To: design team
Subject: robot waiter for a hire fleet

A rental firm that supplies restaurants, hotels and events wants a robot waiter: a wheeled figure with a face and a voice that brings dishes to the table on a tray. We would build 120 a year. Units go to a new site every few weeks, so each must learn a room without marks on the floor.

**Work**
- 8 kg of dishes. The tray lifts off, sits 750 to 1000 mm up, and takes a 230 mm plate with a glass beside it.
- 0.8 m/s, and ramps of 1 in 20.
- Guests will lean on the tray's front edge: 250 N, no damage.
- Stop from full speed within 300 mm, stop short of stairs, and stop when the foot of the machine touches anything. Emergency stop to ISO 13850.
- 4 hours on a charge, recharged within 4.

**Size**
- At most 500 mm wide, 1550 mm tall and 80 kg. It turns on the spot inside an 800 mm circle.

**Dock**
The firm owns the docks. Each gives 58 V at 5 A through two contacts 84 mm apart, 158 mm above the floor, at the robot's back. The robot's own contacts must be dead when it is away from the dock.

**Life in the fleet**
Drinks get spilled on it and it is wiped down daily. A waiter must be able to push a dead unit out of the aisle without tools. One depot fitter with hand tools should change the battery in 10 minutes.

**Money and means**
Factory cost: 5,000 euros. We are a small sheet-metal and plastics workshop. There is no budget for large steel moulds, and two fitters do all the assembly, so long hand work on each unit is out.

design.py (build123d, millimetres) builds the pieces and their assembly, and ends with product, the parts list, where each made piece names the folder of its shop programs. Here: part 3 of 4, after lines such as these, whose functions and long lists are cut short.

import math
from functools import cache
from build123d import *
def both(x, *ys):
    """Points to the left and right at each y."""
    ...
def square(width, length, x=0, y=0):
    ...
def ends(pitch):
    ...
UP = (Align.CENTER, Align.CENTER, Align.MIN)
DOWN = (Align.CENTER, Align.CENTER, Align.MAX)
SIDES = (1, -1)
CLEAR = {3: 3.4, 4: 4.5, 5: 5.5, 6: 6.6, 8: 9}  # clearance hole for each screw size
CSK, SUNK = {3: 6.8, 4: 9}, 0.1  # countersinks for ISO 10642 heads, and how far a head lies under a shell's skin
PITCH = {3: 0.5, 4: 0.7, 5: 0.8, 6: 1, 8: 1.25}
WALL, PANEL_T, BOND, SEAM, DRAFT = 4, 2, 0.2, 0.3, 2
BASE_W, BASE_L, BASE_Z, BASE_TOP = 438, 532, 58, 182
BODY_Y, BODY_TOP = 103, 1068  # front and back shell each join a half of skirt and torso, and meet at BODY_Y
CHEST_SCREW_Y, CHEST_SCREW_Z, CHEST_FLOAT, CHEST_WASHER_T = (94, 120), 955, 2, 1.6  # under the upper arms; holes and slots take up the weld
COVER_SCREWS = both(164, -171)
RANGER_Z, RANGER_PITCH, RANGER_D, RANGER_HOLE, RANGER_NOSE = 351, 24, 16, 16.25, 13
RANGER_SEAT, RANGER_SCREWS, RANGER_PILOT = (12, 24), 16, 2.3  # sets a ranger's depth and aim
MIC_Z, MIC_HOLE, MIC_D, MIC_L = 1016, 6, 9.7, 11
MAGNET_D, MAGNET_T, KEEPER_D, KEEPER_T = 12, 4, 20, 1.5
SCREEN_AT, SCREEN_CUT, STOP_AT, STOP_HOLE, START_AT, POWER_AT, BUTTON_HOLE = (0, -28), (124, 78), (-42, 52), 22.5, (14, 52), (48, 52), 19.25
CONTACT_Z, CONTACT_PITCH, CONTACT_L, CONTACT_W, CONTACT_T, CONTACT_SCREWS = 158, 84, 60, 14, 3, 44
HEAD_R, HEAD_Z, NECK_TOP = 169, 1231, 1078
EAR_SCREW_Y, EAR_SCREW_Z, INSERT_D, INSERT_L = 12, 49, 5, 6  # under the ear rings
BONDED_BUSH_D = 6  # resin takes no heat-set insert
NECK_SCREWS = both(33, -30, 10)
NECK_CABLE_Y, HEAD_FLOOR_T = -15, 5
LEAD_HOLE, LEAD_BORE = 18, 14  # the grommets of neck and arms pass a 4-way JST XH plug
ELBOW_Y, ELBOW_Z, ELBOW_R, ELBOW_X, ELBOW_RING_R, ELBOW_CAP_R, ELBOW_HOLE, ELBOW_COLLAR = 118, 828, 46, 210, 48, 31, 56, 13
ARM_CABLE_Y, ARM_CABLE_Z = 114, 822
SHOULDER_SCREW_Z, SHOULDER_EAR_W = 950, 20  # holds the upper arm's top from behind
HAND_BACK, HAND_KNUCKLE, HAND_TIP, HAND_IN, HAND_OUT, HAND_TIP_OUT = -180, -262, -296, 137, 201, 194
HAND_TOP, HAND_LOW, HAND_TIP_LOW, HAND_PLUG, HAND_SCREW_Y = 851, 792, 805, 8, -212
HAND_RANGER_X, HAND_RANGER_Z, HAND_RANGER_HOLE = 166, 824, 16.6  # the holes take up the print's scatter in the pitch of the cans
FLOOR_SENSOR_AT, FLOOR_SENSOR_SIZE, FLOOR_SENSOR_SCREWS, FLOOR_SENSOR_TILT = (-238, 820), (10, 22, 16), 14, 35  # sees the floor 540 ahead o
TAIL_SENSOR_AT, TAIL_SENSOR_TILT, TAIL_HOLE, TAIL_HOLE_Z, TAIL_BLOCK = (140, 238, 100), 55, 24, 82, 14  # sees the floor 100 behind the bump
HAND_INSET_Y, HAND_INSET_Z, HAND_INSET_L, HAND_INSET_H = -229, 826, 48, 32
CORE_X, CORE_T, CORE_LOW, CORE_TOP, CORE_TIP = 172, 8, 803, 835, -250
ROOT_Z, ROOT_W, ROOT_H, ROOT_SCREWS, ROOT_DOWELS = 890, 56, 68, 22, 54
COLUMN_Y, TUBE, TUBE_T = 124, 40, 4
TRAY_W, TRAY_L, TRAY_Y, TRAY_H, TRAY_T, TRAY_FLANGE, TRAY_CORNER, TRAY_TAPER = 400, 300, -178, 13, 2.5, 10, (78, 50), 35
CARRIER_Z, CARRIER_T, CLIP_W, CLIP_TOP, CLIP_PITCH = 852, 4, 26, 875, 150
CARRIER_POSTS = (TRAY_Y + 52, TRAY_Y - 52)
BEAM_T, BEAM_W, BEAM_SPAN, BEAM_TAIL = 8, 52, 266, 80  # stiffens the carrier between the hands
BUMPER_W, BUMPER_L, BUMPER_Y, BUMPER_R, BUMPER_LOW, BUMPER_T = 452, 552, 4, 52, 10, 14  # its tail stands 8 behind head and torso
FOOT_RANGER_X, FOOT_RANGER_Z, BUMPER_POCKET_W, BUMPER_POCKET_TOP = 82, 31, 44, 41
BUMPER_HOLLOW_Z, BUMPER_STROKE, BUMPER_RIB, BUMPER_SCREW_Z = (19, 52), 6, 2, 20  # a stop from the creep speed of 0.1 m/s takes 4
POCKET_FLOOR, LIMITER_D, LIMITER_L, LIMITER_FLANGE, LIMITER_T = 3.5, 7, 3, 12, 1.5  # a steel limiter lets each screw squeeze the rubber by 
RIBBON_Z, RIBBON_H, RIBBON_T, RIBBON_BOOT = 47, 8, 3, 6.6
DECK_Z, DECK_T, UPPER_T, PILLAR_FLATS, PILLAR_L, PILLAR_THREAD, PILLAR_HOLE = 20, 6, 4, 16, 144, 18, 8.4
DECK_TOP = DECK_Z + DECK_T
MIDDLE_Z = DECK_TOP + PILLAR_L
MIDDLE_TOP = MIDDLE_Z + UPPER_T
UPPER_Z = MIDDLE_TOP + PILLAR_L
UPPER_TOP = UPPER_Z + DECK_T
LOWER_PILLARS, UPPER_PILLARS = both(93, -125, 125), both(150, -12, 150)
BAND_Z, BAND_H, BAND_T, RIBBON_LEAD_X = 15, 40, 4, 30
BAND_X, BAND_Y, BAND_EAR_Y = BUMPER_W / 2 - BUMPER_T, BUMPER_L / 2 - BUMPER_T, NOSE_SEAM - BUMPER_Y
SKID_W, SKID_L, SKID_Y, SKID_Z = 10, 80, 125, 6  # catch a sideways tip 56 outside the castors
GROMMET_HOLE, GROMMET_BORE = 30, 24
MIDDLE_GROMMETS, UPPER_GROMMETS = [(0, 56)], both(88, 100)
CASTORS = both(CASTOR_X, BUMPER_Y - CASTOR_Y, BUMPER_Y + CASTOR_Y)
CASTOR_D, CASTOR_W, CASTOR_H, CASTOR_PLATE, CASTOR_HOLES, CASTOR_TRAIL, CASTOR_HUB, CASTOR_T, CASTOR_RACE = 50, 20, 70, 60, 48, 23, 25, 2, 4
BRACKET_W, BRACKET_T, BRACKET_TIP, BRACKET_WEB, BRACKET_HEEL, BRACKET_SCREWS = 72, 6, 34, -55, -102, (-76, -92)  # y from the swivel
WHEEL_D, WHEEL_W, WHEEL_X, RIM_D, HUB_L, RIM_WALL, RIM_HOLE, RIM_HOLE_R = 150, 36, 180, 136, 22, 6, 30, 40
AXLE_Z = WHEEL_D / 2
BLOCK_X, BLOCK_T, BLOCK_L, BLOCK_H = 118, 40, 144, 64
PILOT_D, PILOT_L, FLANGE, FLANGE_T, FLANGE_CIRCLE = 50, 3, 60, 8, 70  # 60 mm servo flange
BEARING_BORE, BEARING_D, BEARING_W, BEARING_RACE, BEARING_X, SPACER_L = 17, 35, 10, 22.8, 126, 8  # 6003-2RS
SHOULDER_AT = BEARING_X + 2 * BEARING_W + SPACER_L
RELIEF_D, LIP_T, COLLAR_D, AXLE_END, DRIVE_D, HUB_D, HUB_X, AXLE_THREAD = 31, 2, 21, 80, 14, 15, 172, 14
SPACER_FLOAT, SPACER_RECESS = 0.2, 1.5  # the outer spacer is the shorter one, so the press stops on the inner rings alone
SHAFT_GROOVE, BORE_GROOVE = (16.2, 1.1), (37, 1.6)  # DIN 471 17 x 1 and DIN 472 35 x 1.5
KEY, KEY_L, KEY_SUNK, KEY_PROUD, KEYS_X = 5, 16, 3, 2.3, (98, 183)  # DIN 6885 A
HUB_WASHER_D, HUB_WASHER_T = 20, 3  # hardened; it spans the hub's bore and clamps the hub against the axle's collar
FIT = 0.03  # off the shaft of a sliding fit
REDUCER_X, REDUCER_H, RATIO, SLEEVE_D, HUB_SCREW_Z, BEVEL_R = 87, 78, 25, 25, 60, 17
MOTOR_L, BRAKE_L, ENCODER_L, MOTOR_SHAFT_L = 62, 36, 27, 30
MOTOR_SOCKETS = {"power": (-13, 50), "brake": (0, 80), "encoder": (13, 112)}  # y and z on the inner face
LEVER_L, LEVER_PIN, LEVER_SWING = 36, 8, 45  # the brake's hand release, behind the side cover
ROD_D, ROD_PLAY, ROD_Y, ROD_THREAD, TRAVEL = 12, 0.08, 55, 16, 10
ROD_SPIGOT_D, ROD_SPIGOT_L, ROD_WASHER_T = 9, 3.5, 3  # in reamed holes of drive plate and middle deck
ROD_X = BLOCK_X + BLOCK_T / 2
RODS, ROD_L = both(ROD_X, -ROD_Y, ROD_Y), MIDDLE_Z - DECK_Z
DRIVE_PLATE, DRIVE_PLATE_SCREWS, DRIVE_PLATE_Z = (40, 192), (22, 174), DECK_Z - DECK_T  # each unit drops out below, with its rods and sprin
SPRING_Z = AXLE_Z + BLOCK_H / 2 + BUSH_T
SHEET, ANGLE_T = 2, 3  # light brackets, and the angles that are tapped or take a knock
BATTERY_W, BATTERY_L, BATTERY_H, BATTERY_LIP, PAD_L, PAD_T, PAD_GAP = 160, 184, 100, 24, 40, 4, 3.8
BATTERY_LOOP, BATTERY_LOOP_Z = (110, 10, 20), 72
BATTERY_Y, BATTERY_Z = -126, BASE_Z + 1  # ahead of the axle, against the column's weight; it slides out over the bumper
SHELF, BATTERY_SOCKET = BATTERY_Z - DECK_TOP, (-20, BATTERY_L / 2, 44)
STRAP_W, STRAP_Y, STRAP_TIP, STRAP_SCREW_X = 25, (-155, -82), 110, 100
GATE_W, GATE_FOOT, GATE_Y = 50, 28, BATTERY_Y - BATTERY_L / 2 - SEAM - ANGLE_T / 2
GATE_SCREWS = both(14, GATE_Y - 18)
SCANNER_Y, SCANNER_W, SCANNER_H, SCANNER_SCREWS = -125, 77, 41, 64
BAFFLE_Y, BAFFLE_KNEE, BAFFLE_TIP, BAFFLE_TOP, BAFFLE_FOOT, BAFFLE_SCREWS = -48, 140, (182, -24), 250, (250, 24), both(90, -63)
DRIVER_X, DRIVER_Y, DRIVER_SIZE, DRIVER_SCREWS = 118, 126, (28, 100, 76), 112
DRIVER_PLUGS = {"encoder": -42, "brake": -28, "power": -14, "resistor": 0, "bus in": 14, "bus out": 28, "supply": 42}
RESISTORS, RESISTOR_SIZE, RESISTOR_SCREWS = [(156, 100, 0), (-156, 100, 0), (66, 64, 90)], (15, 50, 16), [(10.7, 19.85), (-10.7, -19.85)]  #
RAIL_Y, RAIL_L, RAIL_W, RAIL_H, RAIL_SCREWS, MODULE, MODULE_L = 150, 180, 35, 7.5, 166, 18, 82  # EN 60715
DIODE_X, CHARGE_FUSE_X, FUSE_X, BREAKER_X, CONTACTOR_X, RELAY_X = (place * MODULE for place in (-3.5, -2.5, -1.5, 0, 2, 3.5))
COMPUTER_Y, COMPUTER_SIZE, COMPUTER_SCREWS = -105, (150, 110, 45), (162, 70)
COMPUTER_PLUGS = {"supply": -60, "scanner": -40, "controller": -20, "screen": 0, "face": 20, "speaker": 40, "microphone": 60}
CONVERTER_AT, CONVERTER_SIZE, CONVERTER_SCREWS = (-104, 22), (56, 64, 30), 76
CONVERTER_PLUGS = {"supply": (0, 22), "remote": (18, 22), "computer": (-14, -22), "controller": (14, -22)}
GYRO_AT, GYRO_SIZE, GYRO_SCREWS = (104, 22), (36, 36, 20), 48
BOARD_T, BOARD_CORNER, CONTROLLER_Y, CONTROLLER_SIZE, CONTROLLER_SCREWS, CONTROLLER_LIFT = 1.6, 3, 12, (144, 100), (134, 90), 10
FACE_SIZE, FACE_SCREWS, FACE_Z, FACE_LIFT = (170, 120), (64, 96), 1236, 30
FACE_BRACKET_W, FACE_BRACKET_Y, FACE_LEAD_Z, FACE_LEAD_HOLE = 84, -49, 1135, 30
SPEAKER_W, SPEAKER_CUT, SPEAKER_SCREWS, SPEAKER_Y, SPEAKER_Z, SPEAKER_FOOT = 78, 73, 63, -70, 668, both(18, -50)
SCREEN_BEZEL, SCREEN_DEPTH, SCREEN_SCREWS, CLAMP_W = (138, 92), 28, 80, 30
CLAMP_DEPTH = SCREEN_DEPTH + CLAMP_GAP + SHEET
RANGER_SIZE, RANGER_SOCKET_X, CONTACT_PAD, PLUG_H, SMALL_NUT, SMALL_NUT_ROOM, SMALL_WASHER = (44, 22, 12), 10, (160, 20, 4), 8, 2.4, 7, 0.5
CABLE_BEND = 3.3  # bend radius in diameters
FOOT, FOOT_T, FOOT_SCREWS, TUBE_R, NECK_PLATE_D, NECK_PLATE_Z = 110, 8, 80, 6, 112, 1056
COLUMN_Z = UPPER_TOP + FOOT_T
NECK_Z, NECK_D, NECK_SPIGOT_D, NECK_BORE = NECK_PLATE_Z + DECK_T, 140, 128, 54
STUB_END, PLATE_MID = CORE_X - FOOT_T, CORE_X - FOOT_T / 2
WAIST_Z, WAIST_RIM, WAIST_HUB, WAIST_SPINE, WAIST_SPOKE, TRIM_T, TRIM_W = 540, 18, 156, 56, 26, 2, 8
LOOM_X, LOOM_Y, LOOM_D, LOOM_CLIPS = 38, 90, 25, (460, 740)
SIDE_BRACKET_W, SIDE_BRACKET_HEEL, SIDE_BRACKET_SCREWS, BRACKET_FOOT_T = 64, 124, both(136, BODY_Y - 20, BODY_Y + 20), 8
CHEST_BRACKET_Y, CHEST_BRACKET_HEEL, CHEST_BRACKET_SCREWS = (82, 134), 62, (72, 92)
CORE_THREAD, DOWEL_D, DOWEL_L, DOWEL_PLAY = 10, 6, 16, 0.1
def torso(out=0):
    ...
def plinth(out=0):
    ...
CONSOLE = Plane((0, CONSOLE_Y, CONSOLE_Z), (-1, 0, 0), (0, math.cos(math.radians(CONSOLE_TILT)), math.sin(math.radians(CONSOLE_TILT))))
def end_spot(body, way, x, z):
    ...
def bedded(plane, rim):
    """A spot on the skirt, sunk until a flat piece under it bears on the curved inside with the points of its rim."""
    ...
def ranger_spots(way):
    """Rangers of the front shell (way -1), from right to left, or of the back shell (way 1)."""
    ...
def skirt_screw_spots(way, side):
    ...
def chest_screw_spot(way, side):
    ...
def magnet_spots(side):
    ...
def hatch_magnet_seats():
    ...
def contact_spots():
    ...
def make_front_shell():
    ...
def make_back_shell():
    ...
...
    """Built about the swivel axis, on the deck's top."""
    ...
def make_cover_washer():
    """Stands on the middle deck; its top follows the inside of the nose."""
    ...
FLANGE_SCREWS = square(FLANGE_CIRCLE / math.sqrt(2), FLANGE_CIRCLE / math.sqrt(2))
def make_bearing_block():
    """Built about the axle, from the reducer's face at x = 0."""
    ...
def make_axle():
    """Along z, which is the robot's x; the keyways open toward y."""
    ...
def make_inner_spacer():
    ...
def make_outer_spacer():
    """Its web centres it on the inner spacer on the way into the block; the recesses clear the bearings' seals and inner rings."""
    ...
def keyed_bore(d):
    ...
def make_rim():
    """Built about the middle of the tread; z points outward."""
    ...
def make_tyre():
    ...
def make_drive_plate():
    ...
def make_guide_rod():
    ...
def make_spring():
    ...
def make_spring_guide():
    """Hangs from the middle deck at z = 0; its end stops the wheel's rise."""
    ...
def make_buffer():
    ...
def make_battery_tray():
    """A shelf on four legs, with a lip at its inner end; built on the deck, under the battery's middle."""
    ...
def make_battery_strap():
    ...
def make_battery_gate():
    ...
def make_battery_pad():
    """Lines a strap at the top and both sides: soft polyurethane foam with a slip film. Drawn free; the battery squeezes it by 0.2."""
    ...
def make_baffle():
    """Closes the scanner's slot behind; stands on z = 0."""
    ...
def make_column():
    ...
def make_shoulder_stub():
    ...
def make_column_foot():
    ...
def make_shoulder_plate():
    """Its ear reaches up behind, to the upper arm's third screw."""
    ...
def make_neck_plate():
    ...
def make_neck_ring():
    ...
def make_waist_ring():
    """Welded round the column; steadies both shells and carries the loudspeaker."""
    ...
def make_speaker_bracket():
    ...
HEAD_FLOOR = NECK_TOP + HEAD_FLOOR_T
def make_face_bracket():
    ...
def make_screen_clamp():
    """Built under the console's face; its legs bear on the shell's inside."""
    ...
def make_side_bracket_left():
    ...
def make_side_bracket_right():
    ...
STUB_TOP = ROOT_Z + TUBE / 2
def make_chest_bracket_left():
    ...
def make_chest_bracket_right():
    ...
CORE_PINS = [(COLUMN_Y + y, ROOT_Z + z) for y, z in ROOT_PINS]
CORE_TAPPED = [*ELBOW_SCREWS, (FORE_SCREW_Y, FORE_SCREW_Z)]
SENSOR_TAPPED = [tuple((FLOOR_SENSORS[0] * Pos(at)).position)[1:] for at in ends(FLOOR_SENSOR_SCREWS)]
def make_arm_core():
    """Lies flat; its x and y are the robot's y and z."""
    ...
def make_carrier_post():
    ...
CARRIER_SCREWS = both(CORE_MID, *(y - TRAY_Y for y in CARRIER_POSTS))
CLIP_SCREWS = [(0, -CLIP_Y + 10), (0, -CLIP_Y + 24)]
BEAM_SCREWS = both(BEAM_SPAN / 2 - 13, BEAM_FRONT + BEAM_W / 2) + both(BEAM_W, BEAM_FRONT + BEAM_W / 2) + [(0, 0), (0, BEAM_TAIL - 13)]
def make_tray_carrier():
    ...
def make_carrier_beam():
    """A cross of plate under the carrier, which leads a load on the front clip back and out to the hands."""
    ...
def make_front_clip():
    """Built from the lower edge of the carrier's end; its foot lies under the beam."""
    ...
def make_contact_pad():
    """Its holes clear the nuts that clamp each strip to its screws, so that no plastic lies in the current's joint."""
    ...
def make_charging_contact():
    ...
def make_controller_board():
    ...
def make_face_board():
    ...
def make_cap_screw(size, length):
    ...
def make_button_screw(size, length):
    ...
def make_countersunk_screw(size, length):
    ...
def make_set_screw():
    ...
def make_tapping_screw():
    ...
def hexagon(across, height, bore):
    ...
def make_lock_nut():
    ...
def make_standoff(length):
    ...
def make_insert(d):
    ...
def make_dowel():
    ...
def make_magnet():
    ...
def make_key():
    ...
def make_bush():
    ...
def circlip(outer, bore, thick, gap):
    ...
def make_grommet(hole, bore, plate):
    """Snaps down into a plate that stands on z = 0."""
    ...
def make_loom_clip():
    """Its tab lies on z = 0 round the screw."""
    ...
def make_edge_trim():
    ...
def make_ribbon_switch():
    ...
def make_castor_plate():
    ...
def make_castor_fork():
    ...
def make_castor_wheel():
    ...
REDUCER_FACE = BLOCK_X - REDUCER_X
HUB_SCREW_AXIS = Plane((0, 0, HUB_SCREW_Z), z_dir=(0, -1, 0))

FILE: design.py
def make_reducer_housing():
    with BuildPart() as housing:
        with BuildSketch(Plane.YZ.offset(REDUCER_FACE)):
            RectangleRounded(FLANGE, FLANGE, 4)
            pierce(CLEAR[5], FLANGE_SCREWS)
        extrude(amount=-FLANGE_T)
        add(Plane.YZ * turned((0, -31), (50, -31), (56, -28), (56, REDUCER_FACE), (PILOT_D - FIT, REDUCER_FACE), (PILOT_D - FIT, REDUCER_FACE + 2.5), (0, REDUCER_FACE + 2.5)))
        add(turned((0, 0), (40, 0), (40, 33), (58, 33), (58, REDUCER_H), (0, REDUCER_H)))  # bevel neck and planetary stage
        with BuildSketch(Plane.XY.offset(REDUCER_H)):
            RectangleRounded(FLANGE, FLANGE, 4)
            pierce(5, FLANGE_SCREWS)
        extrude(amount=-FLANGE_T)
        add(Plane.YZ.offset(-25.1) * Solid.make_cylinder(SLEEVE_D / 2 + 0.05, 70), mode=Mode.SUBTRACT)
        with Locations((0, 0, REDUCER_H)):
            CounterBoreHole(SLEEVE_D / 2 + 0.05, PILOT_D / 2, PILOT_L + 0.5, REDUCER_H)
        Box(2 * BEVEL_R + 3, 2 * BEVEL_R + 1, 2 * BEVEL_R + 3, mode=Mode.SUBTRACT)
        add(Solid.make_cylinder(3, FLANGE, HUB_SCREW_AXIS), mode=Mode.SUBTRACT)  # port for the input hub's screw
    return housing.part


def bevel_wheel():
    """The pitch cone of the reducer's mitre gears."""
    return turned((SLEEVE_D - 2, SLEEVE_D / 2 + 0.5), (SLEEVE_D, SLEEVE_D / 2 + 0.5), (2 * BEVEL_R, BEVEL_R + 0.5), (2 * BEVEL_R, BEVEL_R + 1.4), (SLEEVE_D - 2, BEVEL_R + 1.4))


def make_reducer_output():
    with BuildPart() as output:
        with BuildSketch(Plane.YZ.offset(-25)):
            Circle(SLEEVE_D / 2)
            add(keyed_bore(DRIVE_D), mode=Mode.SUBTRACT)
        extrude(amount=25 + REDUCER_FACE + 2)
        add(Plane.YZ * bevel_wheel())
    return output.part


def make_reducer_input():
    top = REDUCER_H - PILOT_L - 1
    with BuildPart() as hub:
        add(turned((0, SLEEVE_D / 2 + 0.5), (SLEEVE_D, SLEEVE_D / 2 + 0.5), (SLEEVE_D, top), (0, top)))
        add(bevel_wheel())
        with BuildSketch(Plane.XY.offset(REDUCER_H)):
            add(keyed_bore(DRIVE_D))
        extrude(amount=-MOTOR_SHAFT_L - 1, mode=Mode.SUBTRACT)
        add(Solid.make_cylinder(4 / 2, FLANGE, HUB_SCREW_AXIS), mode=Mode.SUBTRACT)
    return hub.part


def servo_section(z, length, socket, bore):
    y, top = MOTOR_SOCKETS[socket]
    with BuildPart() as body:
        with BuildSketch(Plane.XY.offset(z)):
            Rectangle(FLANGE, FLANGE)
            pierce(20, square(FLANGE - 4, FLANGE - 4))  # room for the screws and their key
            Circle(bore / 2, mode=Mode.SUBTRACT)
        extrude(amount=length)
        with Locations((-FLANGE / 2 - 5, y, top)):
            Box(14, 11, 14, align=DOWN)
    return body.part

def make_servo_stator():
    with BuildPart() as stator:
        with BuildSketch():
            RectangleRounded(FLANGE, FLANGE, 4)
            pierce(CLEAR[5], FLANGE_SCREWS)
        extrude(amount=FLANGE_T)
        Cylinder((PILOT_D - FIT) / 2, PILOT_L, align=DOWN)
        Hole(DRIVE_D / 2 + 0.05)
        add(servo_section(FLANGE_T, MOTOR_L - FLANGE_T, "power", 31))
    return stator.part


LEVER_AXIS = Plane((FLANGE / 2, 0, MOTOR_L + BRAKE_L / 2), (0, 0, -1), (1, 0, 0))


def make_servo_brake():
    with BuildPart() as brake:
        add(servo_section(MOTOR_L, BRAKE_L, "brake", DRIVE_D + 0.1))
        with Locations(LEVER_AXIS):
            Hole(LEVER_PIN / 2 + 0.05, LEVER_PIN)
    return brake.part


def make_brake_lever():
    """Turned either way, its cam lifts the brake and stays past centre; the cam inside isn't drawn."""
    with BuildPart() as lever:
        add(turned((0, 0.1 - LEVER_PIN), (LEVER_PIN, 0.1 - LEVER_PIN), (LEVER_PIN, 0.1), (14, 0.1), (14, 8), (0, 8)))
        with BuildSketch(Plane.XY.offset(3)), Locations((LEVER_L / 2, 0)):
            SlotCenterToCenter(LEVER_L, 10)
        extrude(amount=5)
    return lever.part


def make_servo_encoder():
    with BuildPart() as encoder:
        add(servo_section(MOTOR_L + BRAKE_L, ENCODER_L, "encoder", DRIVE_D + 0.1))
        with Locations((0, 0, MOTOR_L + BRAKE_L + ENCODER_L)):
            Cylinder(DRIVE_D, 8, align=DOWN)
    return encoder.part


def make_servo_rotor():
    shaft, top = DRIVE_D - FIT, MOTOR_L + BRAKE_L + 16
    with BuildPart() as rotor:
        add(turned((0, -MOTOR_SHAFT_L), (shaft, -MOTOR_SHAFT_L), (shaft, FLANGE_T + 0.1), (30, FLANGE_T + 0.1), (30, MOTOR_L - 0.1), (shaft, MOTOR_L - 0.1), (shaft, top), (0, top)))
        add(Plane((0, DRIVE_D / 2 - KEY_SUNK, 4 + KEY_L / 2 - MOTOR_SHAFT_L), (0, 0, 1), (0, 1, 0)) * make_key())
    return rotor.part


# ---- bought: electrics

def cased_unit(size, screws, hole, plugs=()):
    """A case on a mounting plate, with a socket on its top at each (x, y) of plugs."""
    with BuildPart() as unit:
        Box(*size, align=UP)
        fillet(unit.edges().filter_by(Axis.Z), 3)
        with BuildSketch():
            RectangleRounded(*(max(whole, 2 * max(screw[k] for screw in screws) + 10) for k, whole in enumerate(size[:2])), 3)
            pierce(hole, screws)
        extrude(amount=SHEET)
        for x, y in plugs:
            with Locations((x, y, size[2])):
                Box(12, 11, PLUG_H, align=UP)
    return unit.part


def make_battery():
    with BuildPart() as battery:
        Box(BATTERY_W, BATTERY_L, BATTERY_H, align=UP)
        fillet(battery.edges(), 4)
        with Locations(BATTERY_SOCKET):
            Box(26, 2 * PLUG_H, 12)
        span, proud, width = BATTERY_LOOP
        with BuildSketch(Plane((0, -BATTERY_L / 2, BATTERY_LOOP_Z))):  # webbing handle
            add(strip([(-span / 2, 2), (proud - span / 2, -proud), (span / 2 - proud, -proud), (span / 2, 2)], 1.5, 6))
        extrude(amount=width / 2, both=True)
    return battery.part


def make_power_resistor():
    width, length, height = RESISTOR_SIZE
    with BuildPart() as resistor:
        Box(*RESISTOR_SIZE, align=UP)
        fillet(resistor.edges().filter_by(Axis.Y).group_by(Axis.Z)[-1], 5)
        with BuildSketch(), Locations(*RESISTOR_SCREWS):
            Rectangle(8, 10)
            Circle(3.2 / 2, mode=Mode.SUBTRACT)
        extrude(amount=SHEET)
        with Locations((0, 0, height / 2)):  # terminals
            Cylinder(2, length + 2 * PLUG_H, rotation=(90, 0, 0))
    return resistor.part


def make_servo_driver():
    return cased_unit(DRIVER_SIZE, ends(DRIVER_SCREWS), CLEAR[4], [(0, y) for y in DRIVER_PLUGS.values()])


def make_converter():
    return cased_unit(CONVERTER_SIZE, ends(CONVERTER_SCREWS), CLEAR[4], CONVERTER_PLUGS.values())


def make_gyro():
    return cased_unit(GYRO_SIZE, ends(GYRO_SCREWS), CLEAR[4], [(0, 0)])


def make_computer():
    width, length, height = COMPUTER_SIZE
    with BuildPart() as computer:
        add(cased_unit(COMPUTER_SIZE, square(*COMPUTER_SCREWS), CLEAR[4], [(x, length / 2 - 8) for x in COMPUTER_PLUGS.values()]))
        with Locations((0, -10, height)), GridLocations(10, 0, 13, 1):  # cooling fins
            Box(2, length - 30, PLUG_H, align=UP)
        with Locations((8 - width / 2, 10 - length / 2, height)):  # aerial
            Cone(5, 3.5, 110, align=UP)
    return computer.part


def make_scanner():
    with BuildPart() as scanner:
        with BuildSketch():
            RectangleRounded(SCANNER_W, SCANNER_W, 6)
            pierce(CLEAR[3], square(SCANNER_SCREWS, SCANNER_SCREWS))
        extrude(amount=4)
        add(turned((0, 0), (74, 0), (74, 20), (68, 22), (64, SCANNER_H - 2), (60, SCANNER_H), (0, SCANNER_H)))
        with Locations((0, SCANNER_W / 2, 4)):
            Box(14, 10, 10, align=UP)
    return scanner.part


def make_rail():
    with BuildPart() as rail:
        with BuildSketch(Plane.YZ):
            lip, web = RAIL_W / 2, 13
            add(strip([(-lip, RAIL_H - 0.5), (-web, RAIL_H - 0.5), (-web, 0.5), (web, 0.5), (web, RAIL_H - 0.5), (lip, RAIL_H - 0.5)], 1, 0.5))
        extrude(amount=RAIL_L / 2, both=True)
        with Locations(*both(RAIL_SCREWS / 2, 0)):
            Hole(CLEAR[4] / 2)
    return rail.part


def make_rail_module(modules, lever=False):
    """Stands on the rail's top at z = 0 and clips under both its lips."""
    half = [(RAIL_W / 2, 0), (RAIL_W / 2, -1), (RAIL_W / 2 - 0.7, -1), (RAIL_W / 2 + 1, -5), (MODULE_L / 2, -5), (MODULE_L / 2, 44), (22.5, 44), (22.5, 66)]
    with BuildPart() as module:
        with BuildSketch(Plane.YZ):
            Polygon(*half, *[(-y, z) for y, z in half[::-1]], align=None)
        extrude(amount=modules * MODULE / 2 - 0.2, both=True)
        with Locations((0, 0, 44)), GridLocations(MODULE, MODULE_L - 18, modules, 2):  # terminal screws
            Hole(3, 6)
        if lever:
            with Locations((0, 6, 66)):
                Box(modules * MODULE - 4, 8, 9, align=UP)
    return module.part


RANGER_BACK = -RANGER_NOSE - RANGER_SIZE[2]


def make_ranger():
    """Built under the skin's face at z = 0; the bus goes in at one socket and on from the other."""
    with BuildPart() as ranger:
        with BuildSketch(Plane.XY.offset(RANGER_BACK)):
            RectangleRounded(*RANGER_SIZE[:2], 2)
            pierce(CLEAR[3], ends(RANGER_SCREWS))
        extrude(amount=RANGER_SIZE[2])
        with Locations((0, 0, -RANGER_NOSE)), Locations(*both(RANGER_PITCH / 2, 0)):
            Cylinder(RANGER_D / 2, RANGER_NOSE - 1.2, align=UP)
        with Locations((0, 0, RANGER_BACK)), Locations(*both(RANGER_SOCKET_X, 0)):
            Box(PLUG_H, PLUG_H, PLUG_H, align=DOWN)
    return ranger.part


def make_floor_sensor():
    """Built about its middle; it looks toward -z."""
    with BuildPart() as sensor:
        with BuildSketch(Plane.YZ):
            RectangleRounded(*FLOOR_SENSOR_SIZE[1:], 2)
            pierce(CLEAR[3], both(FLOOR_SENSOR_SCREWS / 2, 0))
        extrude(amount=FLOOR_SENSOR_SIZE[0] / 2, both=True)
        with Locations((0, 0, -FLOOR_SENSOR_SIZE[2] / 2)), Locations(*ends(8)):  # lenses
            Cylinder(3, 1, align=DOWN)
    return sensor.part


def make_microphone():
    """Built under the skin's face; the nose of its rubber boot fills the hole."""
    nose, seat = MIC_HOLE - 0.2, -WALL - BOND
    return turned((0, seat), (2, seat), (2, -1), (nose, -1), (nose, seat), (MIC_D + 2, seat), (MIC_D + 2, -MIC_L), (0, -MIC_L))


def make_loudspeaker():
    """Its flange lies on z = 0 and it sounds toward z."""
    with BuildPart() as speaker:
        with BuildSketch():
            RectangleRounded(SPEAKER_W, SPEAKER_W, 8)
            pierce(4, square(SPEAKER_SCREWS, SPEAKER_SCREWS))
            Circle(32, mode=Mode.SUBTRACT)
        extrude(amount=1)
        add(turned((0, -34), (50, -34), (50, -20), (56, -20), (SPEAKER_CUT - 1, 0), (SPEAKER_CUT - 1, 3), (62, 3), (22, -12), (14, -8), (0, -7)))
        with Locations((0, -30, -14)):  # terminals
            Box(16, 10, 2)
    return speaker.part


def make_touch_screen():
    with BuildPart() as screen:
        with BuildSketch():
            RectangleRounded(*SCREEN_BEZEL, 6)
        extrude(amount=5)
        chamfer(screen.edges().group_by(Axis.Z)[-1], 1.5)
        with Locations((0, 0, 5)):
            Box(110, 64, 1, align=DOWN, mode=Mode.SUBTRACT)
        with BuildSketch():
            RectangleRounded(SCREEN_CUT[0] - 1, SCREEN_CUT[1] - 1, 4)
        extrude(amount=-SCREEN_DEPTH)
        with Locations(*[(x, y, -SCREEN_DEPTH) for x, y in both(SCREEN_SCREWS / 2, 0)]):
            Cylinder(4 / 2, 8, align=UP, mode=Mode.SUBTRACT)
        with Locations((0, -27, -SCREEN_DEPTH)):
            Box(18, 12, PLUG_H, align=DOWN)
    return screen.part


def make_stop_body():
    return turned((0, -13), (22, -13), (22, 0), (29.5, 0), (29.5, 10), (27.5, 11), (18.3, 11), (18.3, 5.2), (0, 5.2))


def make_stop_head():
    with BuildPart() as head:
        add(turned((0, 10.2), (18, 10.2), (18, 20), (40, 20), (40, 39), (0, 39)))
        fillet(head.edges().group_by(Axis.Z)[-1], 9.5)
    return head.part


def make_stop_contacts():
    with BuildPart() as contacts:
        with Locations((0, 0, -13)):
            Box(29.5, 29.5, 6, align=DOWN)
        with Locations((0, 0, -19)), GridLocations(10, 0, 2, 1):
            Box(9.7, 38, 28, align=DOWN)
    return contacts.part


def make_button_body():
    with BuildPart() as body:
        add(turned((0, -30), (17, -30), (17, -16), (19, -16), (19, 0), (22, 0), (22, 1.2), (20.4, 2), (14.7, 2), (14.7, -3), (0, -3)))
        with Locations((0, 0, -30)), GridLocations(3.5, 0, 4, 1):
            Box(0.5, 2.8, 7, align=DOWN)
    return body.part


def make_button():
    return turned((0, -0.5), (14.5, -0.5), (14.5, 2.3), (0, 2.3))


# ---- places

X, Y, Z = Vector(1, 0, 0), Vector(0, 1, 0), Vector(0, 0, 1)


def facing(point, way):
    return Plane(point, z_dir=way).location


def on_level(points, z, way=1):
    return [facing((x, y, z), Z * way) for x, y in points]


def both_arms(x, points):
    """Facing outward on the left arm, then on the right one."""
    return [facing((side * x, y, z), X * side) for side in SIDES for y, z in points]


def on_units(*places):
    """On the left drive unit, then on the right one, which is the same turned half round."""
    return [Rot(0, 0, turn) * Pos(0, 0, AXLE_Z) * place for turn in (0, 180) for place in places]


def along_axle(*xs):
    return on_units(*[Plane.YZ.offset(x).location for x in xs])


def under(spots, depth):
    return [plane.offset(-depth).location for plane in spots]


def put(names, way=None, travel=40, **words):
    names = [name if name[-1].isdigit() or name[0] == "@" else name + "-1" for name in ([names] if isinstance(names, str) else names)]
    return {"put": names, **({"from": [round(c, 5) for c in way], "travel": travel} if way else {}), **words}


def copies(name, numbers):
    return [f"{name}-{number}" for number in numbers]


def fit(name, places, numbers=None, travel=40, way=1):
    """Steps that bring copies in along their own axes, one step for each direction."""
    by_way = {}
    for number in numbers or range(1, len(places) + 1):
        by_way.setdefault(tuple(round(c, 5) + 0 for c in Plane(places[number - 1]).z_dir * way), []).append(number)
    return [put(copies(name, found), axis, travel) for axis, found in by_way.items()]


def share(unit, count):
    """The copy numbers that belong to unit 1, 2 and so on, each having `count`."""
    return range((unit - 1) * count + 1, unit * count + 1)


def cable(d, *corners, start="frame", finish="black rubber"):
    """Straight runs with each corner rounded; the first corner moves with the body that the cable starts on."""
    points = [Vector(corner) for corner in corners]
    through = [(points[0], (points[1] - points[0]).normalized())]
    for a, b, c in zip(points, points[1:], points[2:]):
        into, onward = (b - a).normalized(), (c - b).normalized()
        reach = CABLE_BEND * d * math.tan(math.radians(into.get_angle(onward)) / 2)
        through += [(b - into * reach, into), (b + onward * reach, onward)]
    through.append((points[-1], (points[-1] - points[-2]).normalized()))
    return {"d": d, "finish": finish,
            "through": [[start if k < 3 else "frame", [round(c, 2) for c in point], [round(c, 4) for c in way]] for k, (point, way) in enumerate(through)]}


def over(a, z, b):
    """The two corners of a level run at height z from over a to over b."""
    return (*tuple(a)[:2], z), (*tuple(b)[:2], z)


def slot_in(centre, k, count, radius=7):
    """The place of cable k of a bundle."""
    return Vector(centre) + Vector(radius, 0).rotate(Axis.Z, 360 * k / count)


if __name__ == "__main__":
    head, console_at = Pos(0, BODY_Y, HEAD_Z), CONSOLE.location
    stop_at, start_at, power_at = (console_at * Pos(at) for at in (STOP_AT, START_AT, POWER_AT))
    screen_at, tray_at = console_at * Pos(SCREEN_AT), Pos(0, TRAY_Y, CARRIER_Z)
    reducers, motors = on_units(Pos(REDUCER_X, 0, 0)), on_units(Pos(REDUCER_X, 0, REDUCER_H))
    castors = [Pos(x, y, CASTOR_H) for x, y in CASTORS]
    castor_screws = [at * place for at in castors for place in on_level(square(CASTOR_HOLES, CASTOR_HOLES), -CASTOR_T, -1)]
    bushes = on_units(*[facing((ROD_X, side * ROD_Y, up * BLOCK_H / 2), Z * up) for side in SIDES for up in SIDES])
    bearings = along_axle(BEARING_X, SHOULDER_AT - BEARING_W)
    reducer_screws = on_units(*[facing((BLOCK_X - FLANGE_T, y, z), -X) for y, z in FLANGE_SCREWS])
    set_screws, set_screw = [at * HUB_SCREW_AXIS.offset((DRIVE_D - FIT) / 2 + 5).location for at in reducers], make_set_screw()
    motor_screws = [at * Pos(x, y, FLANGE_T) for at in motors for x, y in FLANGE_SCREWS]
    pillar_screws = (on_level(LOWER_PILLARS, DECK_Z, -1) + on_level(UPPER_PILLARS, MIDDLE_Z, -1)
                     + on_level(LOWER_PILLARS, MIDDLE_TOP) + on_level(UPPER_PILLARS, UPPER_TOP))
    rod_washers = on_level(RODS, DRIVE_PLATE_Z, -1) + on_level(RODS, MIDDLE_TOP)
    rod_screws = [at * Pos(0, 0, ROD_WASHER_T) for at in rod_washers]
    halves = [Pos(0, BUMPER_Y) * Rot(0, 0, turn) for turn in (0, 180)]
    limiters = [half * facing((x, -BAND_Y, z), -Y) for half in halves for x, z in both(FOOT_RANGER_X, BUMPER_SCREW_Z)]
    cover_screws = on_level(COVER_SCREWS, BASE_TOP - SUNK) + under(flank_spots(), SUNK)
    battery_at = Pos(0, BATTERY_Y, BATTERY_Z)
    pads = [Pos(0, y, BATTERY_Z + BATTERY_H / 2) * Rot(0, turn, 0) * Pos(0, 0, across / 2 + PAD_GAP) * Rot(180, 0, 0)
            for y in STRAP_Y for turn, across in ((0, BATTERY_H), (90, BATTERY_W), (-90, BATTERY_W))]
    contact_face = end_spot(plinth(), 1, 0, CONTACT_Z)
    contact_screws = under(contact_spots(), -CONTACT_PAD[2] - CONTACT_T)
    # A first nut clamps each strip. On the two inner screws a lead's ring terminal lies between two more; drawn without the ring
    contact_washers = [at * Rot(180, 0, 0) for at in under(contact_spots(), WALL)]
    contact_nuts = [at * Pos(0, 0, z) for z, some in ((-WALL - CONTACT_PAD[2], contact_washers), (SMALL_WASHER, contact_washers), (SMALL_WASHER + SMALL_NUT, contact_washers[1:3])) for at in some]
    magnet_at = magnet_spots(1) + magnet_spots(-1)
    magnets = under(magnet_at, MAGNET_T - BOND / 2) + under(hatch_magnet_seats(), MAGNET_T)
    keepers = under(magnet_at, WALL + 0.05 + KEEPER_T) + under(hatch_magnet_seats(), WALL + KEEPER_T)
    skirt_spots, chest_spots = [plane for side in SIDES for way in SIDES for plane in skirt_screw_spots(way, side)], [chest_screw_spot(way, side) for side in SIDES for way in SIDES]
    shell_screws, chest_screws = under(skirt_spots, SUNK) + [head * at for at in under(ear_screw_spots(), SUNK)], under(chest_spots, -CHEST_WASHER_T)
    inserts, bonded_bushes = under(skirt_spots + chest_spots, WALL + 2 * BOND), [head * at for at in under(ear_screw_spots(), WALL + 2 * BOND)]
    hand_rangers = [HAND_RANGER.shift_origin((side * HAND_RANGER_X, HAND_TIP, HAND_RANGER_Z)) for side in SIDES]
    rangers = under([bedded(plane, square(*RANGER_SEAT)) for plane in ranger_spots(-1) + ranger_spots(1)] + hand_rangers, 0)
    ranger_screws = [at * facing((x, y, RANGER_BACK), -Z) for at in rangers for x, y in ends(RANGER_SCREWS)]
    ranger_screws += [facing((side * (TAIL_SENSOR_AT[0] - FLOOR_SENSOR_SIZE[0] / 2), y, z), X * -side) for side in SIDES for y, z in TAIL_TAPPED]  # for the tail's floor sensors
    foot_rangers = [half * Plane((x, BAND_T - BAND_Y - RANGER_NOSE, z), X, -Y).location for half in halves for x, z in both(FOOT_RANGER_X, FOOT_RANGER_Z)]
    sensor_screws = ([at * facing((0, RANGER_SCREWS / 2, RANGER_BACK), -Z) for at in foot_rangers]
                     + [at * Rot(180, 0, 0) for at in both_arms(CORE_X - FLOOR_SENSOR_SIZE[0], SENSOR_TAPPED)])
    resistors = [Pos(x, y, MIDDLE_TOP) * Rot(0, 0, turn) for x, y, turn in RESISTORS]
    microphone_at = end_spot(torso(), -1, 0, MIC_Z)
    speaker_at = Plane((0, SPEAKER_Y - ANGLE_T / 2, SPEAKER_Z), X, -Y).location
    face_at = Plane((0, BODY_Y + FACE_BRACKET_Y - ANGLE_T / 2, FACE_Z), X, -Y).location
    controller_posts = on_level(square(*CONTROLLER_SCREWS, 0, CONTROLLER_Y), UPPER_TOP)
    face_posts = [face_at * Pos(x, y) for x, y in square(*FACE_SCREWS)]
    board_screws = [at * Pos(0, 0, CONTROLLER_LIFT + BOARD_T) for at in controller_posts] + [at * Pos(0, 0, FACE_LIFT + BOARD_T) for at in face_posts]
    column_bolts = square(FOOT_SCREWS, FOOT_SCREWS, 0, COLUMN_Y)
    loom_clips = [Plane((0, COLUMN_Y - TUBE / 2, z), X, -Y).location for z in LOOM_CLIPS]
    dowels, root_screws = both_arms(CORE_X - DOWEL_L / 2, CORE_PINS), both_arms(CORE_X + CORE_T, square(ROOT_SCREWS, ROOT_SCREWS, COLUMN_Y, ROOT_Z))
    arm_screws = (both_arms(CORE_X + CORE_T + 4, CORE_TAPPED) + on_level(both(CORE_MID, HAND_SCREW_Y), CORE_LOW - 4, -1)
                  + [facing((x, y, SHOULDER_SCREW_Z), Y) for x, y in both(PLATE_MID, SHOULDER_SCREW.origin.Y + 4)])
    elbows, ears = both_arms(ELBOW_X, [(ELBOW_Y, ELBOW_Z)]), [head * facing((0, 0, 0), X * side) for side in SIDES]
    unit_screws_at = (on_level(driver_screws(), MIDDLE_TOP + SHEET) + on_level(both(RAIL_SCREWS / 2, RAIL_Y), MIDDLE_TOP + 1) + on_level(BAFFLE_SCREWS, MIDDLE_TOP + SHEET)
                      + on_level(unit_screws(), UPPER_TOP + SHEET))
    screen_screws = [screen_at * at for at in on_level(both(SCREEN_SCREWS / 2, 0), -CLAMP_DEPTH, -1)]
    shell_bracket_screws = on_level(SIDE_BRACKET_SCREWS, UPPER_TOP + BRACKET_FOOT_T) + on_level([p for x in CHEST_BRACKET_SCREWS for p in both(x, COLUMN_Y)], STUB_TOP + BRACKET_FOOT_T)
    neck_screws = on_level([(x, BODY_Y + y) for x, y in NECK_SCREWS], HEAD_FLOOR + ANGLE_T)
    rail_top = MIDDLE_TOP + RAIL_H

    band, bumper, ribbon, pillar, castor_bracket, cover_washer = make_bumper_band(), make_bumper(), make_ribbon_switch(), make_pillar(), make_castor_bracket(), make_cover_washer()
    castor_plate, castor_fork, castor_wheel = make_castor_plate(), make_castor_fork(), make_castor_wheel()
    limiter, cover_block, drive_plate, arm_grommet = make_bumper_limiter(), make_cover_block(), make_drive_plate(), make_grommet(LEAD_HOLE, LEAD_BORE, CORE_T)
    button_body, button_cap, button_nut = make_button_body(), make_button(), hexagon(22, 3, 19)
    block, axle, rim, tyre, inner_spacer, outer_spacer = make_bearing_block(), make_axle(), make_rim(), make_tyre(), make_inner_spacer(), make_outer_spacer()
    rod, spring, guide, buffer, bush, key = make_guide_rod(), make_spring(), make_spring_guide(), make_buffer(), make_bush(), make_key()
    inner_ring, outer_ring = ring(BEARING_RACE, BEARING_BORE, BEARING_W), ring(BEARING_D, BEARING_RACE + 0.1, BEARING_W)
    shaft_clip, bore_clip, penny_washer = circlip(21, SHAFT_GROOVE[0], 1, 3.3), circlip(BORE_GROOVE[0], 30, 1.5, 6.8), ring(KEEPER_D, 6.4, KEEPER_T)
    housing, output, input_hub = make_reducer_housing(), make_reducer_output(), make_reducer_input()
    stator, brake, encoder, rotor, driver = make_servo_stator(), make_servo_brake(), make_servo_encoder(), make_servo_rotor(), make_servo_driver()
    strap, pad, contact, ranger, magnet, insert = make_battery_strap(), make_battery_pad(), make_charging_contact(), make_ranger(), make_magnet(), make_insert(INSERT_D)
    stub, shoulder_plate, core, post, dowel, loom_clip = make_shoulder_stub(), make_shoulder_plate(), make_arm_core(), make_carrier_post(), make_dowel(), make_loom_clip()
    ear_ring, ear_cap, elbow_ring, elbow_cap, hand_inset = make_ear_ring(), make_ear_cap(), make_elbow_ring(), make_elbow_cap(), make_hand_inset()
    grommet, short_standoff, long_standoff = make_grommet(GROMMET_HOLE, GROMMET_BORE, UPPER_T), make_standoff(CONTROLLER_LIFT), make_standoff(FACE_LIFT)
    lock_nut, small_nut, tapping_screw, bonded_bush = make_lock_nut(), hexagon(5.5, SMALL_NUT, 3), make_tapping_screw(), make_insert(BONDED_BUSH_D)
    small_washer, chest_washer, rod_washer, hub_washer = ring(7, 3.2, SMALL_WASHER), ring(12, 4.3, CHEST_WASHER_T), ring(12, 6.4, ROD_WASHER_T), ring(HUB_WASHER_D, 6.4, HUB_WASHER_T)
    seat, floor_sensor, resistor, lever, deck_grommet = make_ranger_seat(), make_floor_sensor(), make_power_resistor(), make_brake_lever(), make_grommet(GROMMET_HOLE, GROMMET_BORE, DECK_T)
    skid, sensor_block = make_skid(), make_sensor_block()
    button = {size: make_button_screw(*size) for size in ((3, 6), (3, 8), (3, 16), (4, 6), (4, 8), (4, 12), (5, 10), (6, 8), (6, 12), (6, 16), (8, 20))}
    cap = {size: make_cap_screw(*size) for size in ((5, 16), (5, 30), (8, 25))}
    sunk = {size: make_countersunk_screw(*size) for size in ((3, 20), (4, 10), (4, 12), (4, 20), (4, 30))}

    assembly = Compound(children=[
        Pos(0, 0, DECK_Z) * make_bottom_deck(),  # Bottom deck-1
        Pos(0, 0, MIDDLE_Z) * make_middle_deck(),  # Middle deck-1
        Pos(0, 0, UPPER_Z) * make_top_deck(),  # Top deck-1
        *[at * Pos(0, 0, BAND_Z) * band for at in halves],  # Bumper band
        *[at * skid for at in on_level(both(BAND_X - BAND_T - SKID_W / 2, -SKID_Y, SKID_Y), DECK_Z)],  # Skid
        *[at * Pos(0, 0, RIBBON_Z) * ribbon for at in halves],  # Ribbon switch
        *[at * bumper for at in halves],  # Bumper
        *[at * limiter for at in limiters],  # Bumper limiter
        *[at * Pos(0, 0, LIMITER_L + LIMITER_T) * button[4, 8] for at in limiters],  # Bumper screw
        *[at * pillar for at in on_level(LOWER_PILLARS, DECK_TOP) + on_level(UPPER_PILLARS, MIDDLE_TOP)],  # Pillar
        *[at * button[8, 20] for at in pillar_screws],  # Pillar screw
        *[Pos(x, y, DECK_TOP) * Rot(0, 0, 180 * (y < 0)) * castor_bracket for x, y in CASTORS],  # Castor bracket
        *[at * button[6, 12] for at in on_level(bracket_screws(), DECK_TOP + BRACKET_T)],  # Castor bracket screw
        *[at * castor_plate for at in castors],  # Castor plate
        *[at * castor_fork for at in castors],  # Castor fork
        *[at * castor_wheel for at in castors],  # Castor wheel
        *[at * button[6, 8] for at in castor_screws],  # Castor screw
        *[at * block for at in on_units(Pos(BLOCK_X, 0, 0))],  # Bearing block
        *[at * bush for at in bushes],  # Guide bush
        *[at * inner_ring for at in bearings],  # Bearing inner ring
        *[at * outer_ring for at in bearings],  # Bearing outer ring
        *[at * inner_spacer for at in along_axle(BEARING_X + BEARING_W)],  # Inner spacer

        *[at * outer_spacer for at in along_axle(BEARING_X + BEARING_W + SPACER_FLOAT)],  # Outer spacer
        *[at * shaft_clip for at in along_axle(BEARING_X - 1)],  # Shaft circlip
        *[at * bore_clip for at in along_axle(BEARING_X - 1.5)],  # Bore circlip
        *[at * axle for at in along_axle(0)],  # Axle
        *[at * key for at in on_units(*[Pos(x, 0, d / 2 - KEY_SUNK) for x, d in zip(KEYS_X, (DRIVE_D, HUB_D))])],  # Key
        *[at * rim for at in along_axle(WHEEL_X)],  # Rim
        *[at * tyre for at in along_axle(WHEEL_X)],  # Tyre
        *[at * hub_washer for at in along_axle(HUB_X + HUB_L)],  # Hub washer
        *[at * button[6, 16] for at in along_axle(HUB_X + HUB_L + HUB_WASHER_T)],  # Hub screw
        *[at * housing for at in reducers],  # Reducer housing
        *[at * output for at in reducers],  # Reducer output
        *[at * input_hub for at in reducers],  # Reducer input
        *[at * set_screw for at in set_screws],  # Input hub screw
        *[at * cap[5, 16] for at in reducer_screws],  # Reducer screw
        *[at * stator for at in motors],  # Servo stator
        *[at * brake for at in motors],  # Servo brake
        *[at * LEVER_AXIS.location * lever for at in motors],  # Brake lever
        *[at * encoder for at in motors],  # Servo encoder
        *[at * rotor for at in motors],  # Servo rotor
        *[at * cap[5, 16] for at in motor_screws],  # Servo screw
        *[at * drive_plate for at in on_level(both(ROD_X, 0), DRIVE_PLATE_Z)],  # Drive plate
        *[at * button[6, 12] for at in on_level(drive_plate_screws(), DRIVE_PLATE_Z, -1)],  # Drive plate screw
        *[at * rod for at in on_level(RODS, DECK_Z - ROD_SPIGOT_L)],  # Guide rod
        *[at * rod_washer for at in rod_washers],  # Rod washer
        *[at * button[6, 16] for at in rod_screws],  # Rod screw
        *[at * buffer for at in on_level(RODS, DECK_Z)],  # Buffer
        *[at * spring for at in on_level(RODS, SPRING_Z)],  # Spring
        *[at * guide for at in on_level(RODS, MIDDLE_Z)],  # Spring guide
        Pos(0, BATTERY_Y, DECK_TOP) * make_battery_tray(),  # Battery tray-1
        battery_at * make_battery(),  # Battery-1
        *[at * pad for at in pads],  # Battery pad
        *[Pos(0, y, DECK_TOP + SHEET) * strap for y in STRAP_Y],  # Battery strap
        *[at * button[5, 10] for at in on_level(both(STRAP_SCREW_X, *STRAP_Y), DECK_TOP + 2 * SHEET)],  # Strap screw
        Pos(0, GATE_Y, DECK_TOP) * Rot(0, 0, 180) * make_battery_gate(),  # Battery gate-1
        *[at * button[5, 10] for at in on_level(GATE_SCREWS, DECK_TOP + ANGLE_T)],  # Gate screw
        *[at * grommet for at in on_level(MIDDLE_GROMMETS, MIDDLE_Z) + on_level([(LOOM_X, LOOM_Y)], WAIST_Z)],  # Grommet
        *[at * deck_grommet for at in on_level(UPPER_GROMMETS, UPPER_Z)],  # Deck grommet
        Pos(0, SCANNER_Y, MIDDLE_TOP) * make_scanner(),  # Laser scanner-1
        *[at * button[3, 8] for at in on_level(square(SCANNER_SCREWS, SCANNER_SCREWS, 0, SCANNER_Y), MIDDLE_TOP + 4)],  # Scanner screw
        Pos(0, 0, MIDDLE_TOP) * make_baffle(),  # Baffle-1
        *[Pos(x, y, MIDDLE_TOP) * driver for x, y in both(DRIVER_X, DRIVER_Y)],  # Servo driver
        Pos(0, RAIL_Y, MIDDLE_TOP) * make_rail(),  # Rail-1
        Pos(BREAKER_X, RAIL_Y, rail_top) * make_rail_module(2, lever=True),  # Circuit breaker-1
        Pos(CONTACTOR_X, RAIL_Y, rail_top) * make_rail_module(2),  # Drive contactor-1
        Pos(FUSE_X, RAIL_Y, rail_top) * make_rail_module(1, lever=True),  # Fuse holder-1
        Pos(CHARGE_FUSE_X, RAIL_Y, rail_top) * make_rail_module(1, lever=True),  # Charge fuse holder-1
        Pos(DIODE_X, RAIL_Y, rail_top) * make_rail_module(1),  # Charge diode-1
        Pos(RELAY_X, RAIL_Y, rail_top) * make_rail_module(1),  # Precharge relay-1
        *[at * resistor for at in resistors],  # Power resistor
        *[at * button[3, 6] for at in on_level(resistor_screws(), MIDDLE_TOP + SHEET)],  # Resistor screw
        Pos(0, COMPUTER_Y, UPPER_TOP) * make_computer(),  # Computer-1
        Pos(*CONVERTER_AT, UPPER_TOP) * make_converter(),  # Converter-1
        Pos(*GYRO_AT, UPPER_TOP) * make_gyro(),  # Gyro-1
        *[at * button[4, 6] for at in unit_screws_at],  # Unit screw
        *[at * short_standoff for at in controller_posts],  # Controller standoff
        Pos(0, CONTROLLER_Y, UPPER_TOP + CONTROLLER_LIFT) * make_controller_board(),  # Controller board-1
        *[at * button[3, 6] for at in board_screws],  # Board screw
        *[at * cover_washer for at in on_level(COVER_SCREWS, MIDDLE_TOP)],  # Cover washer
        *[at * Pos(0, y) * cover_block for at in halves for y in flank_screws()],  # Cover block
        Pos() * make_nose_cover(),  # Nose cover-1
        Pos() * make_base_cover(),  # Base cover-1
        *[at * sunk[4, 12] for at in cover_screws],  # Cover screw
        Pos(0, *nose_centre()) * make_nose_inset(),  # Nose inset-1
        contact_face.location * make_contact_pad(),  # Contact pad-1
        *[contact_face.location * Pos(x, y, CONTACT_PAD[2]) * contact for x, y in both(-CONTACT_PITCH / 2, 0)],  # Charging contact
        *[at * sunk[3, 20] for at in contact_screws],  # Contact screw
        *[at * small_nut for at in contact_nuts],  # Contact nut
        *[at * small_washer for at in contact_washers],  # Contact washer
        Pos(0, COLUMN_Y, COLUMN_Z) * make_column(),  # Column-1
        Pos(0, COLUMN_Y, UPPER_TOP) * make_column_foot(),  # Column foot-1
        *[at * cap[8, 25] for at in on_level(column_bolts, COLUMN_Z)],  # Column bolt
        *[at * lock_nut for at in on_level(column_bolts, UPPER_Z, -1)],  # Column nut
        Pos(0, 0, WAIST_Z) * make_waist_ring(),  # Waist ring-1
        Pos(0, 0, WAIST_Z) * make_edge_trim(),  # Edge trim-1
        *[Plane((side * TUBE / 2, COLUMN_Y, ROOT_Z), Y * side, X * side).location * stub for side in SIDES],  # Shoulder stub
        *[Plane((side * PLATE_MID - FOOT_T / 2, COLUMN_Y, ROOT_Z), Y, X).location * shoulder_plate for side in SIDES],  # Shoulder plate
        Pos(0, BODY_Y, NECK_PLATE_Z) * make_neck_plate(),  # Neck plate-1
        Pos(0, BODY_Y + NECK_CABLE_Y, NECK_PLATE_Z) * make_grommet(LEAD_HOLE, LEAD_BORE, DECK_T),  # Neck grommet-1
        *[at * loom_clip for at in loom_clips],  # Loom clip
        *[at * Pos(0, 0, 3) * button[4, 8] for at in loom_clips],  # Loom clip screw
        Pos(0, SPEAKER_Y, WAIST_Z + UPPER_T) * make_speaker_bracket(),  # Speaker bracket-1
        *[at * button[4, 8] for at in on_level(SPEAKER_FOOT, WAIST_Z + UPPER_T + ANGLE_T)],  # Speaker bracket screw
        speaker_at * make_loudspeaker(),  # Loudspeaker-1
        *[speaker_at * Pos(x, y, 1) * button[3, 6] for x, y in square(SPEAKER_SCREWS, SPEAKER_SCREWS)],  # Speaker screw
        Pos() * make_side_bracket_left(),  # Side bracket left-1
        Pos() * make_side_bracket_right(),  # Side bracket right-1
        Pos() * make_chest_bracket_left(),  # Chest bracket left-1
        Pos() * make_chest_bracket_right(),  # Chest bracket right-1
        *[at * button[4, 12] for at in shell_bracket_screws],  # Shell bracket screw
        *[at * insert for at in inserts],  # Insert
        *[at * bonded_bush for at in bonded_bushes],  # Bonded bush
        Pos() * make_front_shell(),  # Front shell-1
        Pos() * make_back_shell(),  # Back shell-1
        *[at * sunk[4, 10] for at in shell_screws],  # Shell screw
        *[at * chest_washer for at in under(chest_spots, 0)],  # Chest washer
        *[at * button[4, 12] for at in chest_screws],  # Chest screw
        Pos() * make_service_hatch(),  # Service hatch-1
        Pos() * make_speaker_panel(),  # Speaker panel-1
        Pos() * make_speaker_cloth(),  # Speaker cloth-1
        Pos() * make_side_cover_left(),  # Side cover left-1
        Pos() * make_side_cover_right(),  # Side cover right-1
        *[at * magnet for at in magnets],  # Magnet
        *[at * penny_washer for at in keepers],  # Keeper washer
        *[at * ranger for at in rangers + foot_rangers],  # Ranger
        *[at * seat for at in rangers[:8]],  # Ranger seat
        *[at * tapping_screw for at in ranger_screws],  # Ranger screw
        *[at * floor_sensor for at in FLOOR_SENSORS + TAIL_SENSORS],  # Floor sensor
        *[Pos(side * (TAIL_SENSOR_AT[0] + (FLOOR_SENSOR_SIZE[0] + TAIL_BLOCK) / 2), 0) * sensor_block for side in SIDES],  # Sensor block
        *[at * button[3, 16] for at in sensor_screws],  # Sensor screw
        microphone_at.location * make_microphone(),  # Microphone-1
        screen_at * make_touch_screen(),  # Touch screen-1
        screen_at * make_screen_clamp(),  # Screen clamp-1
        *[at * button[4, 8] for at in screen_screws],  # Screen screw
        stop_at * make_stop_body(),  # Stop button body-1
        stop_at * make_stop_head(),  # Stop button head-1
        stop_at * Pos(0, 0, -WALL - 6) * ring(29, 22, 6),  # Stop button nut-1
        stop_at * make_stop_contacts(),  # Stop button contacts-1
        start_at * button_body,  # Start button body-1
        start_at * button_cap,  # Start button-1
        start_at * Pos(0, 0, -WALL - 3) * button_nut,  # Start button nut-1
        power_at * button_body,  # Power switch body-1
        power_at * button_cap,  # Power switch button-1
        power_at * Pos(0, 0, -WALL - 3) * button_nut,  # Power switch nut-1
        *[at * dowel for at in dowels],  # Dowel
        *[Plane.YZ.offset(side * CORE_MID - CORE_T / 2).location * core for side in SIDES],  # Arm core
        *[at * arm_grommet for at in both_arms(CORE_X, [(ARM_CABLE_Y, ARM_CABLE_Z)])],  # Arm grommet
        *[at * button[6, 16] for at in root_screws],  # Root screw
        Pos() * make_upper_arm_left(),  # Upper arm left-1
        Pos() * make_upper_arm_right(),  # Upper arm right-1
        Pos() * make_forearm_left(),  # Forearm left-1
        Pos() * make_forearm_right(),  # Forearm right-1
        Pos() * make_hand_left(),  # Hand left-1
        Pos() * make_hand_right(),  # Hand right-1
        *[at * button[4, 12] for at in arm_screws],  # Arm screw
        *[at * elbow_ring for at in elbows],  # Elbow ring
        *[at * elbow_cap for at in elbows],  # Elbow cap
        *[Plane((side * (HAND_OUT - 1), HAND_INSET_Y, HAND_INSET_Z), Y, X * side).location * hand_inset for side in SIDES],  # Hand inset
        *[at * post for at in on_level(both(CORE_MID, *CARRIER_POSTS), CORE_TOP)],  # Carrier post
        tray_at * make_tray_carrier(),  # Tray carrier-1
        tray_at * Pos(0, 0, -BEAM_T) * make_carrier_beam(),  # Carrier beam-1
        *[tray_at * Pos(x, y, CARRIER_T) * sunk[4, 12] for x, y in BEAM_SCREWS],  # Beam screw
        *[tray_at * Pos(x, y, CARRIER_T) * sunk[4, 30] for x, y in CARRIER_SCREWS],  # Carrier screw
        tray_at * Pos(0, -CLIP_Y) * make_front_clip(),  # Front clip-1
        *[tray_at * Pos(x, y, CARRIER_T) * sunk[4, 20] for x, y in CLIP_SCREWS],  # Front clip screw
        tray_at * Pos(0, 0, CARRIER_T) * make_tray(),  # Tray-1
        Pos(0, BODY_Y, NECK_Z) * make_neck_ring(),  # Neck ring-1
        head * make_face_frame(),  # Face frame-1
        head * make_head_hoop(),  # Head hoop-1
        Pos(0, BODY_Y + FACE_BRACKET_Y, HEAD_FLOOR) * make_face_bracket(),  # Face bracket-1
        *[at * cap[5, 30] for at in neck_screws],  # Neck screw
        *[at * long_standoff for at in face_posts],  # Face standoff
        face_at * Pos(0, 0, FACE_LIFT) * make_face_board(),  # Face board-1
        head * make_visor(),  # Visor-1
        head * make_head_shell(),  # Head shell-1
        *[at * ear_ring for at in ears],  # Ear ring
        *[at * ear_cap for at in ears],  # Ear cap
    ])

    SILVER, BLUE, BLACK = "#d4d4da paint", "#2f56c8 paint", "#1c1c1e paint"
    STEEL, ALLOY, BENDING_ALLOY = "mild steel S235", "aluminium 6061-T6", "aluminium 5052-H32"
    made = {
        (STEEL, BLACK): ["Bottom deck", "Middle deck", "Top deck", "Bumper band", "Skid", "Baffle", "Column", "Column foot", "Waist ring", "Shoulder stub", "Shoulder plate", "Neck plate"],
        (STEEL, "zinc steel"): ["Castor bracket", "Drive plate", "Battery tray", "Battery strap", "Battery gate", "Speaker bracket", "Face bracket", "Screen clamp"],
        ("free-cutting steel 11SMnPb30", "zinc steel"): ["Pillar"],
        ("free-cutting steel 11SMnPb30", "steel"): ["Inner spacer", "Outer spacer"],
        ("free-cutting steel 11SMnPb30", "blackened steel"): ["Bumper limiter"],
        ("steel C45", "steel"): ["Axle"],
        ("hardened shaft steel", "steel"): ["Guide rod"],
        ("spring steel", "zinc steel"): ["Spring"],
        (ALLOY, "aluminium"): ["Bearing block", "Rim", "Arm core", "Carrier post", "Carrier beam", "Front clip"],
        (BENDING_ALLOY, "aluminium"): ["Tray carrier"],
        ("copper", "nickel"): ["Charging contact"],
        ("acetal (POM)", "black plastic"): ["Spring guide", "Neck ring", "Contact pad"],
        ("TPU", "#c8501e plastic"): ["Tyre"],
        ("rubber EPDM", "black rubber"): ["Bumper", "Buffer"],
        ("foam", "black foam"): ["Battery pad"],
        ("fabric", "black fabric"): ["Speaker cloth"],
        ("FR4", "green"): ["Controller board"],
        ("FR4", "black"): ["Face board"],
        ("acrylic", "#101014 plastic"): ["Visor"],
        ("ABS", "#26262a plastic"): ["Tray", "Side bracket left", "Side bracket right", "Chest bracket left", "Chest bracket right", "Ranger seat", "Sensor block"],
        ("ABS", SILVER): ["Nose cover", "Base cover", "Front shell", "Back shell", "Head shell"],
        ("ABS", BLUE): ["Side cover left", "Side cover right", "Hand inset"],
        ("resin", SILVER): ["Face frame", "Head hoop", "Ear cap", "Elbow cap", "Upper arm left", "Upper arm right", "Forearm left", "Forearm right", "Hand left", "Hand right",
                            "Service hatch"],
        ("resin", "grey plastic"): ["Cover washer", "Cover block"],
        ("resin", BLUE): ["Nose inset", "Speaker panel", "Ear ring", "Elbow ring"],
    }
    standard = {
        "ISO7380 M3x6": ["Board screw", "Speaker screw", "Resistor screw"], "ISO7380 M3x8": ["Scanner screw"], "ISO7380 M3x16": ["Sensor screw"], "ISO7380 M4x6": ["Unit screw"],
        "ISO7380 M4x12": ["Arm screw", "Shell bracket screw", "Chest screw"], "TAPPING 2.9x19": ["Ranger screw"], "ISO7089 M3": ["Contact washer"],
        "ISO7380 M4x8": ["Bumper screw", "Loom clip screw", "Speaker bracket screw", "Screen screw"], "ISO7380 M5x10": ["Strap screw", "Gate screw"],
        "ISO7380 M6x8": ["Castor screw"], "ISO7380 M6x12": ["Castor bracket screw", "Drive plate screw"], "ISO7380 M6x16": ["Rod screw", "Root screw", "Hub screw"],
        "ISO7380 M8x20": ["Pillar screw"], "ISO4762 M5x16": ["Reducer screw", "Servo screw"], "ISO4762 M5x30": ["Neck screw"], "ISO4762 M8x25": ["Column bolt"],
        "ISO10642 M3x20": ["Contact screw"], "ISO10642 M4x10": ["Shell screw"], "ISO10642 M4x12": ["Cover screw", "Beam screw"], "ISO10642 M4x20": ["Front clip screw"],
        "ISO10642 M4x30": ["Carrier screw"], "ISO4032 M3": ["Contact nut"], "ISO7040 M8": ["Column nut"], "ISO2338 6x16": ["Dowel"], "INSERT M4x6": ["Insert"],
        "ISO4026 M4x5": ["Input hub screw"], "MAGNET 12x4": ["Magnet"], "BEARING 6003": ["Bearing inner ring", "Bearing outer ring"],
    }

    def unit(name, material, finish, grams, *threads):
        return {"bought": name, "material": material, "finish": finish, "grams": grams, **({"threads": list(threads)} if threads else {})}

    def thread(d, start, end, male=False, pitch=None, at=(0, 0)):
        return {"male": male, "d": d, "pitch": pitch or PITCH[d], "from": [*at, start], "to": [*at, end]}
